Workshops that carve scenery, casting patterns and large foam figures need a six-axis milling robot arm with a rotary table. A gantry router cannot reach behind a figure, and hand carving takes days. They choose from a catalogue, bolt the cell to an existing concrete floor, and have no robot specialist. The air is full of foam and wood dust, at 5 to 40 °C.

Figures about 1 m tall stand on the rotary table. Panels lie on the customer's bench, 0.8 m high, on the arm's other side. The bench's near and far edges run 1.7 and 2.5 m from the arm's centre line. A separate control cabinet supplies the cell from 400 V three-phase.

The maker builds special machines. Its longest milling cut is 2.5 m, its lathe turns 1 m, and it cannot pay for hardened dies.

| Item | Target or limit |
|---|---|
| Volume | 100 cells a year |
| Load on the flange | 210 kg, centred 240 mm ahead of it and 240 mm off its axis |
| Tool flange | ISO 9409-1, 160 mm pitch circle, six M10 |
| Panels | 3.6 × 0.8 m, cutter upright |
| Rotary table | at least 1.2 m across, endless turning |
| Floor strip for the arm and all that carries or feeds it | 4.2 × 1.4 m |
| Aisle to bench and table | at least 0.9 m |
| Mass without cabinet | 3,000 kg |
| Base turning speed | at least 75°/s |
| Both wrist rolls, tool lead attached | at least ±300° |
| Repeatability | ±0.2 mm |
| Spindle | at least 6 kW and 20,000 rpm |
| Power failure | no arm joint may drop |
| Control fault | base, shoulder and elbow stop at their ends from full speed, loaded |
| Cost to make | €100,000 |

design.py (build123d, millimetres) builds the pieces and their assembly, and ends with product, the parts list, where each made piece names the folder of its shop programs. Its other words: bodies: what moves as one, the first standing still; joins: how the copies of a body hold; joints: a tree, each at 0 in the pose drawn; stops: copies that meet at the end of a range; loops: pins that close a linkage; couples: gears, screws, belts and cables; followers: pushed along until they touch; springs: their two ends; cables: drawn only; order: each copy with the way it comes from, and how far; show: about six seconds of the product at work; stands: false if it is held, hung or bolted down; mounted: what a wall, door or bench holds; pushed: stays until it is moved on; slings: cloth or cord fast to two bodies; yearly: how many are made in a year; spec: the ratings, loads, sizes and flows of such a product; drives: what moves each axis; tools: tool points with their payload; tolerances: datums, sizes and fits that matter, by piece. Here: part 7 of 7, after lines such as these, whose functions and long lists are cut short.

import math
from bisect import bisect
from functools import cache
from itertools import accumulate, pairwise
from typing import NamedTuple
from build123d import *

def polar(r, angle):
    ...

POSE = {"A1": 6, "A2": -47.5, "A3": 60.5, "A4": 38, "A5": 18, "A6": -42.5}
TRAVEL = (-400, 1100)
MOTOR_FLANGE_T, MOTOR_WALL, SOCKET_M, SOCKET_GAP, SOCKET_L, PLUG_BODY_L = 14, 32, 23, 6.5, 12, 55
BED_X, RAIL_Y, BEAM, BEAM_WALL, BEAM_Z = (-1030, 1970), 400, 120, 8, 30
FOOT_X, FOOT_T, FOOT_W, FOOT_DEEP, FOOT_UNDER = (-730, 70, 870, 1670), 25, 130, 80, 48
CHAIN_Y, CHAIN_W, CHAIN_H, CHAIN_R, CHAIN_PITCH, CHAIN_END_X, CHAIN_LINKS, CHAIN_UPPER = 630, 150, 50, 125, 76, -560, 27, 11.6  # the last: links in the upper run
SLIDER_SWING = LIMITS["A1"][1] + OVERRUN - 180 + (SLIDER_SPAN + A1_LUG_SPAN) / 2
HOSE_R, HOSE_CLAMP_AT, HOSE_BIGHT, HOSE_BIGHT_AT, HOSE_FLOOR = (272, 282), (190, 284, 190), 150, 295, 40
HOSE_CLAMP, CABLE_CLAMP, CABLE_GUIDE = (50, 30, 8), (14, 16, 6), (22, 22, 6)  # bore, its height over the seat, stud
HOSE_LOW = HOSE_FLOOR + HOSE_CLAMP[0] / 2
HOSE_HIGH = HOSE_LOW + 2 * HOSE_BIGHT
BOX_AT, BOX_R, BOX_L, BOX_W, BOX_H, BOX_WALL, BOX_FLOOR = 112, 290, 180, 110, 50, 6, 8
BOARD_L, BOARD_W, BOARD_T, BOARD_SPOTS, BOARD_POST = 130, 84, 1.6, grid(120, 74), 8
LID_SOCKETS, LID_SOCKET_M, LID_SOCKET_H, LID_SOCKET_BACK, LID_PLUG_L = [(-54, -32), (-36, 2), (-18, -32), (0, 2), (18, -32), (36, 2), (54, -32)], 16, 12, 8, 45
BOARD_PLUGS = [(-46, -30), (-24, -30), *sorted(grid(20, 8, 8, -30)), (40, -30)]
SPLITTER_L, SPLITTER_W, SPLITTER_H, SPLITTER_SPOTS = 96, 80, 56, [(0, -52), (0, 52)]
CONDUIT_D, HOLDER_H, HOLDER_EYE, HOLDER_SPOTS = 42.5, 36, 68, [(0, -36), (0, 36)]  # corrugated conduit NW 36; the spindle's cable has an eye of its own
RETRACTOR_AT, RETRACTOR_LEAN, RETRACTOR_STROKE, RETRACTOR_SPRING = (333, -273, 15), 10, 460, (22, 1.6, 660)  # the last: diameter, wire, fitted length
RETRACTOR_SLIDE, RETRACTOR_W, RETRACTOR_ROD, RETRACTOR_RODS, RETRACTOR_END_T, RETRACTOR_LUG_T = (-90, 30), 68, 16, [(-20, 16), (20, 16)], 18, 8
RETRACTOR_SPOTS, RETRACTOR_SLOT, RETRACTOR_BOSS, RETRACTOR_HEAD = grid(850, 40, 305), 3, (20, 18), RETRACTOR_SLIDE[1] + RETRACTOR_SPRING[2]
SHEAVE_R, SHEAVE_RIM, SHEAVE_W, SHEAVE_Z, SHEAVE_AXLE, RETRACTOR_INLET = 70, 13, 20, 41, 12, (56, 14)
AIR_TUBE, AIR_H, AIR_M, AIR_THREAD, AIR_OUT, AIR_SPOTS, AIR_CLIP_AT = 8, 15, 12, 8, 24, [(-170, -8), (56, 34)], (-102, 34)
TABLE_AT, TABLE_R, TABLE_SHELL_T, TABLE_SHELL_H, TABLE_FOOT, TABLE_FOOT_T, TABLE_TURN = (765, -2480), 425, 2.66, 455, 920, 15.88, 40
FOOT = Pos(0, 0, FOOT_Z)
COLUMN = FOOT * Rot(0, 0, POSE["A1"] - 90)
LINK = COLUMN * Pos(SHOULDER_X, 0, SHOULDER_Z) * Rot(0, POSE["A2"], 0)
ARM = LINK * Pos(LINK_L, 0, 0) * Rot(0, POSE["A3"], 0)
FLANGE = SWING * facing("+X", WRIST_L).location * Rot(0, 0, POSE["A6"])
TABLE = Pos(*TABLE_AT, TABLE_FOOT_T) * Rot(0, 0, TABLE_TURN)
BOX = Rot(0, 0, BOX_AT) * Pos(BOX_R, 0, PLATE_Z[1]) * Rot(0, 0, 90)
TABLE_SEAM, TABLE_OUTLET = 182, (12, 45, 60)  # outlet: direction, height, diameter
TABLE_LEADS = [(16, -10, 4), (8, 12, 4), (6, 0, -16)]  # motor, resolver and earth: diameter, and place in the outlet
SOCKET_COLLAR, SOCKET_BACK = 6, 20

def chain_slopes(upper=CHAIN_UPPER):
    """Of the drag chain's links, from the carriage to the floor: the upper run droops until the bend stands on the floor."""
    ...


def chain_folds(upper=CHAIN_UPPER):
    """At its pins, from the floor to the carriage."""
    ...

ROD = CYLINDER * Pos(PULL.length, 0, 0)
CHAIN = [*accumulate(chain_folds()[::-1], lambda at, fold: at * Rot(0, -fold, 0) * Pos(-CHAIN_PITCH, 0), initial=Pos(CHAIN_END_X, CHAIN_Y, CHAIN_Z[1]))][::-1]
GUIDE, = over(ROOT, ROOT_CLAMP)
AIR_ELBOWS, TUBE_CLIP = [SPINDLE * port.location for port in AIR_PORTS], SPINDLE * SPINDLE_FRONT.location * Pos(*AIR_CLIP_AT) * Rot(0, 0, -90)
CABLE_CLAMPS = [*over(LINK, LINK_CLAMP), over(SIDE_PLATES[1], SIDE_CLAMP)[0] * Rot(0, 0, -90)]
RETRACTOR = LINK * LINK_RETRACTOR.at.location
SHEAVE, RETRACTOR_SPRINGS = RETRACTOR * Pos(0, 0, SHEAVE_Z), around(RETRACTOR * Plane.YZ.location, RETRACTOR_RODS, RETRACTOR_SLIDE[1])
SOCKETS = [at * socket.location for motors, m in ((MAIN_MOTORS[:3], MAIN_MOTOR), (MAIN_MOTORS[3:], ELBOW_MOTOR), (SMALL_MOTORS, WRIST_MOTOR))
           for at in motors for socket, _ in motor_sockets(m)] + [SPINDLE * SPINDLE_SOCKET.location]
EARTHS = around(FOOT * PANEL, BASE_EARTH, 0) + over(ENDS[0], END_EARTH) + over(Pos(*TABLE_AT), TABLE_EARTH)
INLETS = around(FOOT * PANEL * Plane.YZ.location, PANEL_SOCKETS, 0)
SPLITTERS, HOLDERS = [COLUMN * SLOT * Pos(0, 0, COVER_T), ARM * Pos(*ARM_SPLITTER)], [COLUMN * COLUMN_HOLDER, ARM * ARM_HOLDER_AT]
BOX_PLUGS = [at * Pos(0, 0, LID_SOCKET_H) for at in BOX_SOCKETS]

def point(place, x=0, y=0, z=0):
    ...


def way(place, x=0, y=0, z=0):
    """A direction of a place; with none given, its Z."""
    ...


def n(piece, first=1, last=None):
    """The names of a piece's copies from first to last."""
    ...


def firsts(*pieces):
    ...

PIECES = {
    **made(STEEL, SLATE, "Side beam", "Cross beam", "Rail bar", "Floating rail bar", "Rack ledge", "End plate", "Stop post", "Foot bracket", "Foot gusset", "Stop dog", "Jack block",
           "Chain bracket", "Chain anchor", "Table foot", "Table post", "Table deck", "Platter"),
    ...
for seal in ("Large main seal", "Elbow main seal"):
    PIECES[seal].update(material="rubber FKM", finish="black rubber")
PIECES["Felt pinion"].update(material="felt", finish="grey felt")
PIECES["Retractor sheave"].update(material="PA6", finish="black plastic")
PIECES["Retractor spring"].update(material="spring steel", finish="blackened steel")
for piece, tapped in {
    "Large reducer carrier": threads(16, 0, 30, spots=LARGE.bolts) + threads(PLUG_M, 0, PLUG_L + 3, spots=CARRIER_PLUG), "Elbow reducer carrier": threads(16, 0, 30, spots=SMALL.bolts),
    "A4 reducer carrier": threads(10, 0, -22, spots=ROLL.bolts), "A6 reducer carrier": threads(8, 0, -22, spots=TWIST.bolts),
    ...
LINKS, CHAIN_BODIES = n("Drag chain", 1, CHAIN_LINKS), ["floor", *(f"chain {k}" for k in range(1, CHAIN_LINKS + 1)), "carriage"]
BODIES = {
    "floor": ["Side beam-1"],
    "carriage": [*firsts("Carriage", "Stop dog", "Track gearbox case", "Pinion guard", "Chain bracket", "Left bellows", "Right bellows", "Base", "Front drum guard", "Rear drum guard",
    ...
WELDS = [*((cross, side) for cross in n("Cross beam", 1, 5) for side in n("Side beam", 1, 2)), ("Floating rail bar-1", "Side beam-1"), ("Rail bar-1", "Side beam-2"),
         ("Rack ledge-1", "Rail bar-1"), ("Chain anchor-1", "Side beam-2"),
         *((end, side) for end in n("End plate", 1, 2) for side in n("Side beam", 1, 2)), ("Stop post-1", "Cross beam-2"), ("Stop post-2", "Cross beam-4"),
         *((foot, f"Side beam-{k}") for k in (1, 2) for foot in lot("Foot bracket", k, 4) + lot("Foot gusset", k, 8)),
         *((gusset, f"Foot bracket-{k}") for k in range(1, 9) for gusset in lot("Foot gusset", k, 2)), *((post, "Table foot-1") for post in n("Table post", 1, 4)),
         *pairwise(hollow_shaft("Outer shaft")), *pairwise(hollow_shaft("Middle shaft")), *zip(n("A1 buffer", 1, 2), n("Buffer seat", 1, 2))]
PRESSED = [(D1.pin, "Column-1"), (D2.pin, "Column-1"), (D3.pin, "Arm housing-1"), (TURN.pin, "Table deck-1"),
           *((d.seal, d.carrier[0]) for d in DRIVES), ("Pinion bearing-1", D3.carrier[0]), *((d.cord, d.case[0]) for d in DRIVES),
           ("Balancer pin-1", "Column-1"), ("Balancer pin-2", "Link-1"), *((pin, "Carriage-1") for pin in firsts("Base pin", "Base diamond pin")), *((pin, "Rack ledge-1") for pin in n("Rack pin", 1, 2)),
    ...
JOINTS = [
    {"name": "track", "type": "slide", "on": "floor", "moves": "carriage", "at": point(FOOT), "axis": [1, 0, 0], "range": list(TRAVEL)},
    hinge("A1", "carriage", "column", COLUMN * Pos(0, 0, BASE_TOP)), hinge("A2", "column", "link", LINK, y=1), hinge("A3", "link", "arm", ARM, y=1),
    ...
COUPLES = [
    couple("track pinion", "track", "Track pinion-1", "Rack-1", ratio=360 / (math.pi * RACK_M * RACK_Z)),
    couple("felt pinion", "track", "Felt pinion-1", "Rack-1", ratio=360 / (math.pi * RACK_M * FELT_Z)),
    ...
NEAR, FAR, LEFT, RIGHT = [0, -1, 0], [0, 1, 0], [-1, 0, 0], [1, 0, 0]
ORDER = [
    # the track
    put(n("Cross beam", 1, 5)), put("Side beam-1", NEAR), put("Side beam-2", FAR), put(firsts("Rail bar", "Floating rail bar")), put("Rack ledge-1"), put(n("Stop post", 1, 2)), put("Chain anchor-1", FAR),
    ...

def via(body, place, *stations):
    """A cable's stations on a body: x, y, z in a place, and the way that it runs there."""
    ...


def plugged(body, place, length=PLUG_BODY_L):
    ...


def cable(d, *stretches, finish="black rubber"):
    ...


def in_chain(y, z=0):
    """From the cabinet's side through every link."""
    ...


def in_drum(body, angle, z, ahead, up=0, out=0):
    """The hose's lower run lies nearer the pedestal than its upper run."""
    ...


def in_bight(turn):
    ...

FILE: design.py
def in_retractor():
    """Up beside the rods, back through the head's second clamp, down to the sheave, and up and out through the head's guide."""
    faces, inlet, back = (RETRACTOR_HEAD, RETRACTOR_HEAD + RETRACTOR_END_T), Vector(0, *RETRACTOR_INLET), Vector(0, -SHEAVE_R, SHEAVE_Z)
    middle, across = (inlet + back) / 2 + Vector(faces[1], 0), (back - inlet) / 2
    bend = [(*(middle + Vector(s * across.length, 0) - across * c), *(Vector(c * across.length, 0) + across * s)) for c, s in (polar(1, turn) for turn in (45, 90, 135))]
    return [*via("link", RETRACTOR, *((x, *RETRACTOR_INLET, 1, 0, 0) for x in (0, *faces)), *bend, *((x, -SHEAVE_R, SHEAVE_Z, -1, 0, 0) for x in faces[::-1])),
            *via("retractor", SHEAVE, *((*polar(SHEAVE_R, turn), 0, *polar(1, turn - 90), 0) for turn in range(270, 89, -45))),
            *via("link", RETRACTOR, *((x, SHEAVE_R, SHEAVE_Z, 1, 0, 0) for x in faces))]

def to_table(d, y, z):
    """Along the floor and in through the grommet."""
    floor, outlet = d / 2 - TABLE_FOOT_T + 1, TABLE_OUTLET[1] + z
    return via("floor", TABLE * Rot(0, 0, TABLE_OUTLET[0]), *((TABLE_R + out, y, up, -1, 0, 0) for out, up in ((500, floor), (330, floor), (90, outlet), (-10, outlet))))


SERVO_CABLE, EARTH_LEAD = "#b8702a rubber", "#6a9a20 rubber"
BOARD_PLUG_TOP = BOX_FLOOR + BOARD_POST + BOARD_T + 8
# Inside the link the conduit passes beside the retractor, in a free bow that is A3's slack
SLACK_BOW = [(250, -345, -70, 1, 0.15, -0.4), (450, -305, -108, 1, 0.25, 0), (660, -270, -85, 1, -0.1, 0.05), (940, -406, -94, 1, -0.2, 0)]
HOSE_MOUTHS = HOSE_CLAMP_AT[0] - 6, HOSE_CLAMP_AT[2] + POSE["A1"] - 96
# The sheathed leads roll at 7.5 diameters or more in the chain. Within the arm their cores are twisted under a braid; they fill 55% of the hose, and roll at 10 diameters.
# A1 to A6, data and spindle: diameter, lane in the chain, socket, place in its plug; then diameter and place in the hose
ARM_LEADS = [*((d, (y, 0), 0, polar(14, turn)) for d, y, turn in ((16, -38, 0), (16, -8, 120), (16, 22, 240), (11, -23, 60), (11, 7, 300), (11, 37, 180))),
             (9, (-46, -12), 1, (0, 0)), (CABLE_CLAMP[0], (-54, 0), 2, (0, 0))]
HOSE_LEADS = [*((d, polar(14, turn)) for d, turn in ((13, 0), (13, 103), (13, 257), (8, 51), (8, 309), (8, 154), (9, 206))), (CABLE_CLAMP[0], (0, 0))]
# Supply, from the controller's cabinet through the drag chain; the stop button there, or the gate of the cell's fence, drops the drives' contactors and the brake rail
#   600 V DC link, from 3 x 400 V 25 A: eight servo drivers, 64 A peak for A1 to A3 and the table, 32 A for A4 to A6 and the track
#   24 V DC 10 A, from the brake supply: one output for each brake, on two cores of its motor's lead
#   24 V DC 0.5 A, from the logic supply: the resolver board, on the data cable with its RS-485 pair
#   3 x 380 V 16 A, from the inverter: the spindle, with its 24 V fan and its thermistor on four more cores
# Leads
#   A1, A2 motors and brakes: a lead each (4 x 6 mm2 and a pair), socket 1, hose, column splitter; their resolvers: sockets 1 and 2 in the resolver box's lid
#   A3 (4 x 6 mm2) and A4 to A6 (4 x 1.5 mm2) motors and brakes: on through the conduit to the arm splitter; their resolvers: back the same way, a lead each, to lid sockets 3 to 6
#   with all seven power leads loaded in the hose at 40 C, cores for 125 C bear 30 A (6 mm2), 23 A (4 mm2) and 13 A (1.5 mm2), against 23 A, 16 A and 10 A at stall
#   each resolver winding and each motor's thermistor has a screened pair of its own; the screens end on the plugs' shells, and so on the lid, the box and the board's ground
#   earth: a core in each motor's lead, and a 10 mm2 lead of its own to the stud on the base, the bed and the table
#   resolver board: data cable, socket 2, hose, column splitter, lid socket 7
#   spindle: spindle cable (4 x 4 mm2), socket 3, hose, column splitter, beside the conduit, the retractor in the link, and the loop under the forearm
#   track (4 x 1.5 mm2) and table (4 x 6 mm2): a motor and brake lead and a resolver lead each, straight from their drivers
CABLES = [
    *(cable(d, in_chain(*lane), via("carriage", INLETS[k], (x + dx, y + dy, 170, *run), (x, y, SOCKET_COLLAR + PLUG_BODY_L, 0, 0, -1)), finish=SERVO_CABLE)
      for d, lane, k, (x, y) in ARM_LEADS for dx, dy, *run in [((-50, -25, 0.5, 0.4, -1), (-75, -45, 1, 0.5, -0.6), (-50, -60, 0.6, 1, -0.8))[k]]),
    *(cable(d, in_chain(y, z), via("carriage", FOOT, (-300, CHAIN_Y + out - 10, 25, 1, -0.4, 0), (230, 405 + out, 25, 1, -0.3, 0.2)), plugged("carriage", SOCKETS[k]), finish=SERVO_CABLE)
      for k, d, y, z, out in ((14, 11, 52, 0, 26), (15, 8, 59, -12, 46))),
    # the hose: round the pedestal, up in a bight that rolls along the guard as A1 turns, and back to the column's slot
    *(cable(d, via("carriage", INLETS[k], (*spot, -SOCKET_BACK, 0, 0, -1)), in_drum("carriage", HOSE_MOUTHS[0], HOSE_FLOOR + HOSE_CLAMP[1] + up, 1, out=out))
      for (*_, k, spot), (d, (out, up)) in zip(ARM_LEADS, HOSE_LEADS)),
    cable(HOSE_CLAMP[0], *(in_drum("carriage", angle, HOSE_FLOOR + HOSE_CLAMP[1], 1) for angle in (HOSE_MOUTHS[0], HOSE_CLAMP_AT[0])),
          *(in_drum("carriage", angle, HOSE_LOW, 1) for angle in (225, 260, HOSE_BIGHT_AT)), *map(in_bight, range(30, 181, 30)),
          *(in_drum("column", angle + POSE["A1"] - 90, HOSE_HIGH, -1) for angle in (348, 316, HOSE_CLAMP_AT[1], 252, 221, HOSE_CLAMP_AT[2])), in_drum("column", HOSE_MOUTHS[1], HOSE_HIGH, -1)),
    *(cable(d, in_drum("column", HOSE_MOUTHS[1], HOSE_HIGH - up, -1, out=out), via("column", SPLITTERS[0], (out - 22, -up, 0, 0, 0, 1))) for d, (out, up) in HOSE_LEADS),
    # on the column
    cable(16, via("column", SPLITTERS[0], (-30, 10, SPLITTER_H, 0, 0, 1)), via("column", COLUMN, (-200, 150, 790, 1, 0, 1), (-45, 170, 840, 1, 0.1, -0.1), (25, 175, 745, -0.1, -0.2, -1)),
          plugged("column", SOCKETS[0])),
    cable(8, via("column", BOX_PLUGS[0], (0, 0, LID_PLUG_L, 0, 0, 1)), via("column", COLUMN, (-50, 260, 820, 0.4, -0.6, 1), (0, 185, 860, 0.4, -1, -0.2), (10, 146, 790, 0, 0, -1)),
          plugged("column", SOCKETS[1])),
    cable(16, via("column", SPLITTERS[0], (-30, -20, SPLITTER_H, 0, 0, 1)), via("column", COLUMN, (-160, 205, 600, 1, 0.4, 0.1), (60, 245, 600, 1, 0, 0), (185, 250, 605, 1, 0, 0.2)),
          plugged("column", SOCKETS[2])),
    cable(8, via("column", BOX_PLUGS[1], (0, 0, LID_PLUG_L, 0, 0, 1)), via("column", COLUMN, (0, 290, 610, 1, 0, 0), (190, 290, 610, 1, 0, 0.1)), plugged("column", SOCKETS[3])),
    *(cable(d, via("column", SPLITTERS[0], (x, y, SPLITTER_H, 0, 0, 1)), via("column", BOX_PLUGS[k], (aside, inward, high, -1, -0.4, 0)), plugged("column", BOX_PLUGS[k], LID_PLUG_L))
      for k, d, x, y, aside, inward, high in ((2, 8, 36, 16, 120, 35, 175), (3, 8, 0, 2, 100, 30, 145), (4, 8, 36, -6, 95, 25, 145), (5, 8, 0, -22, 75, 25, 115), (6, 9, 36, -28, 70, 20, 115))),
    *(cable(1.5, via("column", COLUMN * BOX, (*socket, BOX_H - LID_SOCKET_BACK, 0, 0, -1), (*plug, BOARD_PLUG_TOP, 0, 0, -1))) for socket, plug in zip(LID_SOCKETS, BOARD_PLUGS)),
    # the conduit, half filled: round the plate, through the link and over the elbow
    cable(CONDUIT_D, via("column", SPLITTERS[0], (20, SPLITTER_W / 2, 30, 0, 1, 0)),
          via("column", COLUMN, (-355, -30, 475, 0, -1, 0), (-340, -165, 475, 0.45, -1, 0), (-240, -265, 475, 1, -0.6, 0)), via("column", HOLDERS[0], (-16, 0, HOLDER_H, 1, 0, 0), (16, 0, HOLDER_H, 1, 0, 0)),
          via("link", LINK, (0, -340, 30, 1, 0, 0)), via("link", LINK, *SLACK_BOW), via("link", LINK, (1090, -415, -95, 1, -0.05, 0), (1330, -425, -85, 1, -0.2, -0.2)),
          via("arm", HOLDERS[1], (-150, 0, HOLDER_H + 8, 1, 0, 0), (-16, 0, HOLDER_H, 1, 0, 0), (16, 0, HOLDER_H, 1, 0, 0)),
          via("arm", ARM, (80, 10, 190, -1, 0.1, 0.25)), via("arm", SPLITTERS[1], (SPLITTER_L / 2, 0, 32, -0.8, 0, -0.6))),
    # on the arm: A3, A4, A5 and A6, each with its power lead and its resolver lead
    *(cable(d, via("arm", SPLITTERS[1], (22 - 18 * j, SPLITTER_W / 2, 32, 0, 1, 0)), via("arm", ARM, (-176 - 16 * j, 128 + 40 * j, 52, 0.3, 0.45, -1)),
            plugged("arm", SOCKETS[6 + j])) for j, d in enumerate((16, 8))),
    *(cable(d, via("arm", SPLITTERS[1], (-10 + 16 * j, 26, SPLITTER_H, 0, 0, 1)), via("arm", ARM, (-305, 115 + 12 * j, 185, -1, 0.6, -0.2), (-435 - 40 * j, 160, 145, -1, 0.3, -0.5)),
            plugged("arm", SOCKETS[8 + j])) for j, d in enumerate((11, 8))),
    *(cable(d, via("arm", SPLITTERS[1], (-10 + 16 * j, 8, SPLITTER_H, 0, 0, 1)), via("arm", ARM, (-295, 78 + 12 * j, 205, -1, 0.3, 0), (-440 - 42 * j, 95, 145, -1, -0.1, -0.5)),
            plugged("arm", SOCKETS[10 + j])) for j, d in enumerate((11, 8))),
    *(cable(d, via("arm", SPLITTERS[1], (-16 - 16 * j, SPLITTER_W / 2, 32, 0, 1, 0)),
            via("arm", ARM, (-225, 135 + 14 * j, -40, 0, 0, -1), (-310, 120 + 14 * j, -155, -1, 0, -0.1), (-500 - 45 * j, 78, -180, -1, -0.2, 0)),
            plugged("arm", SOCKETS[12 + j])) for j, d in enumerate((11, 8))),
    # the spindle's cable, a high-flex lead with a tension braid, is clamped in the retractor's head and under the lower side plate, and nowhere between.
    # It slides through the two eyes on the arm and hangs free under the forearm; as A4 and A6 wind it round the wrist, the retractor pays it out, and then draws it back
    cable(CABLE_CLAMP[0], via("column", SPLITTERS[0], (-20, SPLITTER_W / 2, 40, 0, 1, 0)), via("column", COLUMN, (-350, -30, 505, 0, -1, 0), (-340, -160, 506, 0.4, -1, 0), (-235, -260, 508, 1, -0.7, 0)),
          via("column", HOLDERS[0], (-16, 0, HOLDER_EYE, 1, 0, 0), (16, 0, HOLDER_EYE, 1, 0, 0)), via("link", LINK, (0, -340, 62, 1, 0, 0)),
          via("link", CABLE_CLAMPS[0], (0, 10, CABLE_CLAMP[1], 0, -1, 0), (0, -10, CABLE_CLAMP[1], 0, -1, 0)), in_retractor(),
          via("link", LINK, (1390, -410, -10, 1, 0.2, -0.3)), via("arm", HOLDERS[1], (-16, 0, HOLDER_EYE, 1, 0, 0), (16, 0, HOLDER_EYE, 1, 0, 0)),
          via("arm", ARM, (250, -60, 80, 0.3, 0.3, -1)), via("arm", GUIDE, (0, 0, CABLE_GUIDE[1], 0, -1, 0)),
          via("arm", ARM, (340, -98, -165, 1, 0.3, -0.6), (560, -40, -228, 1, 0.1, -0.2)), via("flange", ARM, (1150, -75, -272, 1, -0.1, 0.1)),
          via("flange", CABLE_CLAMPS[1], (0, -10, CABLE_CLAMP[1], 0, 1, 0), (0, 10, CABLE_CLAMP[1], 0, 1, 0)), plugged("flange", SOCKETS[16]), finish="#55565c rubber"),
    # the spindle's air tube
    cable(AIR_TUBE, via("flange", AIR_ELBOWS[0], (AIR_OUT, 0, AIR_H, 1, 0, 0)), via("flange", TUBE_CLIP, (0, -8, AIR_H, 0, 1, 0), (0, 8, AIR_H, 0, 1, 0)),
          via("flange", AIR_ELBOWS[1], (AIR_OUT, 0, AIR_H, -1, 0, 0)), finish="#8c9096 plastic"),
    *(cable(lead[0], to_table(*lead), via("floor", TABLE, (*spot, -0.6, 1, 0.3)), plugged("floor", at), finish=SERVO_CABLE)
      for lead, spot, at in zip(TABLE_LEADS, ((155, 225, -5), (190, 258, 15)), SOCKETS[4:6])),
    # earth leads
    cable(6, in_chain(-61, -12), via("carriage", FOOT, (-425, 500, 32, 0, -1, 0), (-425, 290, 36, 0.2, -1, 0)), via("carriage", Pos(EARTHS[0].position), (-6, 6, 9, 1, -1, 0)), finish=EARTH_LEAD),
    cable(6, via("floor", Pos(0, 547, 3.5), (CHAIN_END_X + 80, 0, 0, -1, 0, 0), (FOOT_X[0], 2, 33, -1, 0, 0), (BED_X[0], 0, 0, -1, 0, 0), (BED_X[0] - 40, -90, 0, 0, -1, 0)),
          via("floor", Pos(EARTHS[1].position), (-9, 8, 0, 0, -1, 0)), finish=EARTH_LEAD),
    cable(6, to_table(*TABLE_LEADS[2]), via("floor", EARTHS[2], (6, 6, 9, -1, -1, 0)), finish=EARTH_LEAD),
]


def show_pose(rolled, *angles):
    now, drawn = (sum(polar(CHAIN_PITCH, slope)[0] for slope in chain_slopes(upper)) for upper in (CHAIN_UPPER + rolled, CHAIN_UPPER))
    folds = [(name, a - b) for name, a, b in zip(CHAIN_BODIES[1:], chain_folds(CHAIN_UPPER + rolled), chain_folds())]
    return {"track": now - drawn, **dict(zip((*POSE, "table", "spindle"), angles)), **dict(folds[1:18])}


STROKES = [(0, 0, 0, 0, 0, 0, 0, 0, 0, 0), (0.6, 0, 1, -1, 10, 0, -20, -1, 0, 1260), (1.1, -1, 4.5, 7, 15, 5, -34, -5, 0, 3570), (1.1, 0, 2, -3, 11, -4, -19, -3, 90, 5880),
           (0.6, 1.3, -2, -5, 3, -20, -15, -25, 120, 7140), (1.1, 4.2, -6, -5, -6, -32, -15, -37, 200, 9450), (0.9, 0, -3, -5, 0, -10, -5, -10, 360, 11340),
           (0.6, 0, 0, 0, 0, 0, 0, 0, 360, 12600)]
EASED = (0.05, 0.2, 0.4, 0.6, 0.8, 0.95, 1)
SHOW = [{"move": show_pose(*(a + (b - a) * share for a, b in zip(start, end))), "seconds": seconds / len(EASED), "steady": True}
        for (_, *start), (seconds, *end) in pairwise(STROKES) for share in EASED]


def drive(joint, kind, k, rated, peak, speed, **more):
    return {"joint": joint, "by": [f"{kind} motor stator-{k}", f"{kind} motor rotor-{k}"], "rated": rated, "peak": peak, "speed": speed, "brake": True, **more}


product = {
    "name": "Six-axis milling robot on a floor track, with rotary table",
    "yearly": 100,
    "pieces": PIECES,
    "bodies": BODIES,
    "joins": [*([*pair, "weld"] for pair in WELDS), *([*pair, "press"] for pair in PRESSED), ["Grommet-1", "Table shell-1", "snap"],
              ["Cutter-1", "Collet-1", "clamp"]],  # closed by its nut and taper, not by a screw across its slits
    "joints": JOINTS,
    "stops": [{"joint": "track", "at": end, "between": ["Stop dog-1", f"Track buffer-{k}"]} for k, end in enumerate(TRAVEL, 1)]
             + [{"joint": "A1 stop", "at": side * SLIDER_SWING, "between": ["Stop slider-1", f"A1 buffer-{k}"]} for k, side in enumerate((-1, 1), 1)]
             + [{"joint": "retractor", "at": end, "between": firsts("Retractor slide", "Retractor frame")} for end in (0, RETRACTOR_STROKE)],
    "springs": [{"copy": f"Retractor spring-{k}", "from": ["retractor", point(at)], "to": ["link", point(at, z=RETRACTOR_SPRING[2])]} for k, at in enumerate(RETRACTOR_SPRINGS, 1)],
    "followers": [{"joint": "A1 stop", "between": ["Stop slider-1", "Column-1"], "pushed": True}],
    "loops": [{"between": ["balancer rod", "link"], "at": point(ROD), "axis": way(ROD, y=1)}, {"between": CHAIN_BODIES[-2:], "at": point(CHAIN[-1]), "axis": FAR}],
    "couples": COUPLES,
    # The bellows are fast to both the bed and the carriage, and fold between them
    "slings": [[name, "floor", "carriage"] for name in firsts("Left bellows", "Right bellows")],
    # Stall torque x ratio x efficiency, or what the reducer holds where that is less; speeds at 3000 rpm. With the counterbalance, A2 holds 3.5 kN m at full reach.
    # The rated load, 240 beyond the flange and 240 off its axis, asks 1090 N m of A4 and A5 at most, and 495 of A6.
    # The A6 motor turns with A5 as well as with A4
    "drives": [drive("track", "Small", 4, 4400, 11000, 700), drive("A1", "Main", 1, 6300, 17500, 86), drive("A2", "Main", 2, 6300, 17500, 84), drive("A3", "Elbow", 1, 4300, 10750, 84),
               drive("A4", "Small", 1, 1100, 2750, 100), drive("A5", "Small", 2, 1100, 2750, 110, **{"with": "A4"}), drive("A6", "Small", 3, 560, 1400, 184, **{"with": "A4"}),
               drive("table", "Main", 3, 6100, 17000, 86), {"joint": "spindle", "by": firsts("Spindle case", "Spindle shaft"), "rated": 4, "peak": 6, "speed": 144000}],
    "tools": [{"on": "Tool flange-1", "at": point(FLANGE), "payload_kg": 210}],
    "cables": CABLES,
    "order": ORDER,
    "show": SHOW,
    "tolerances": {"together": [["Table hub", "Platter"], ["Table post", "Table deck"], ["Spindle adapter", "Spindle cradle"]]},  # their dowel holes are reamed through both
    "stands": False,
    "mounted": [*n("Levelling foot", 1, 8), "Table foot-1"],  # by floor anchors, which belong to the site
    "spec": {"grams": 1000 * (1267 + 30 + 800 + 560)},
}
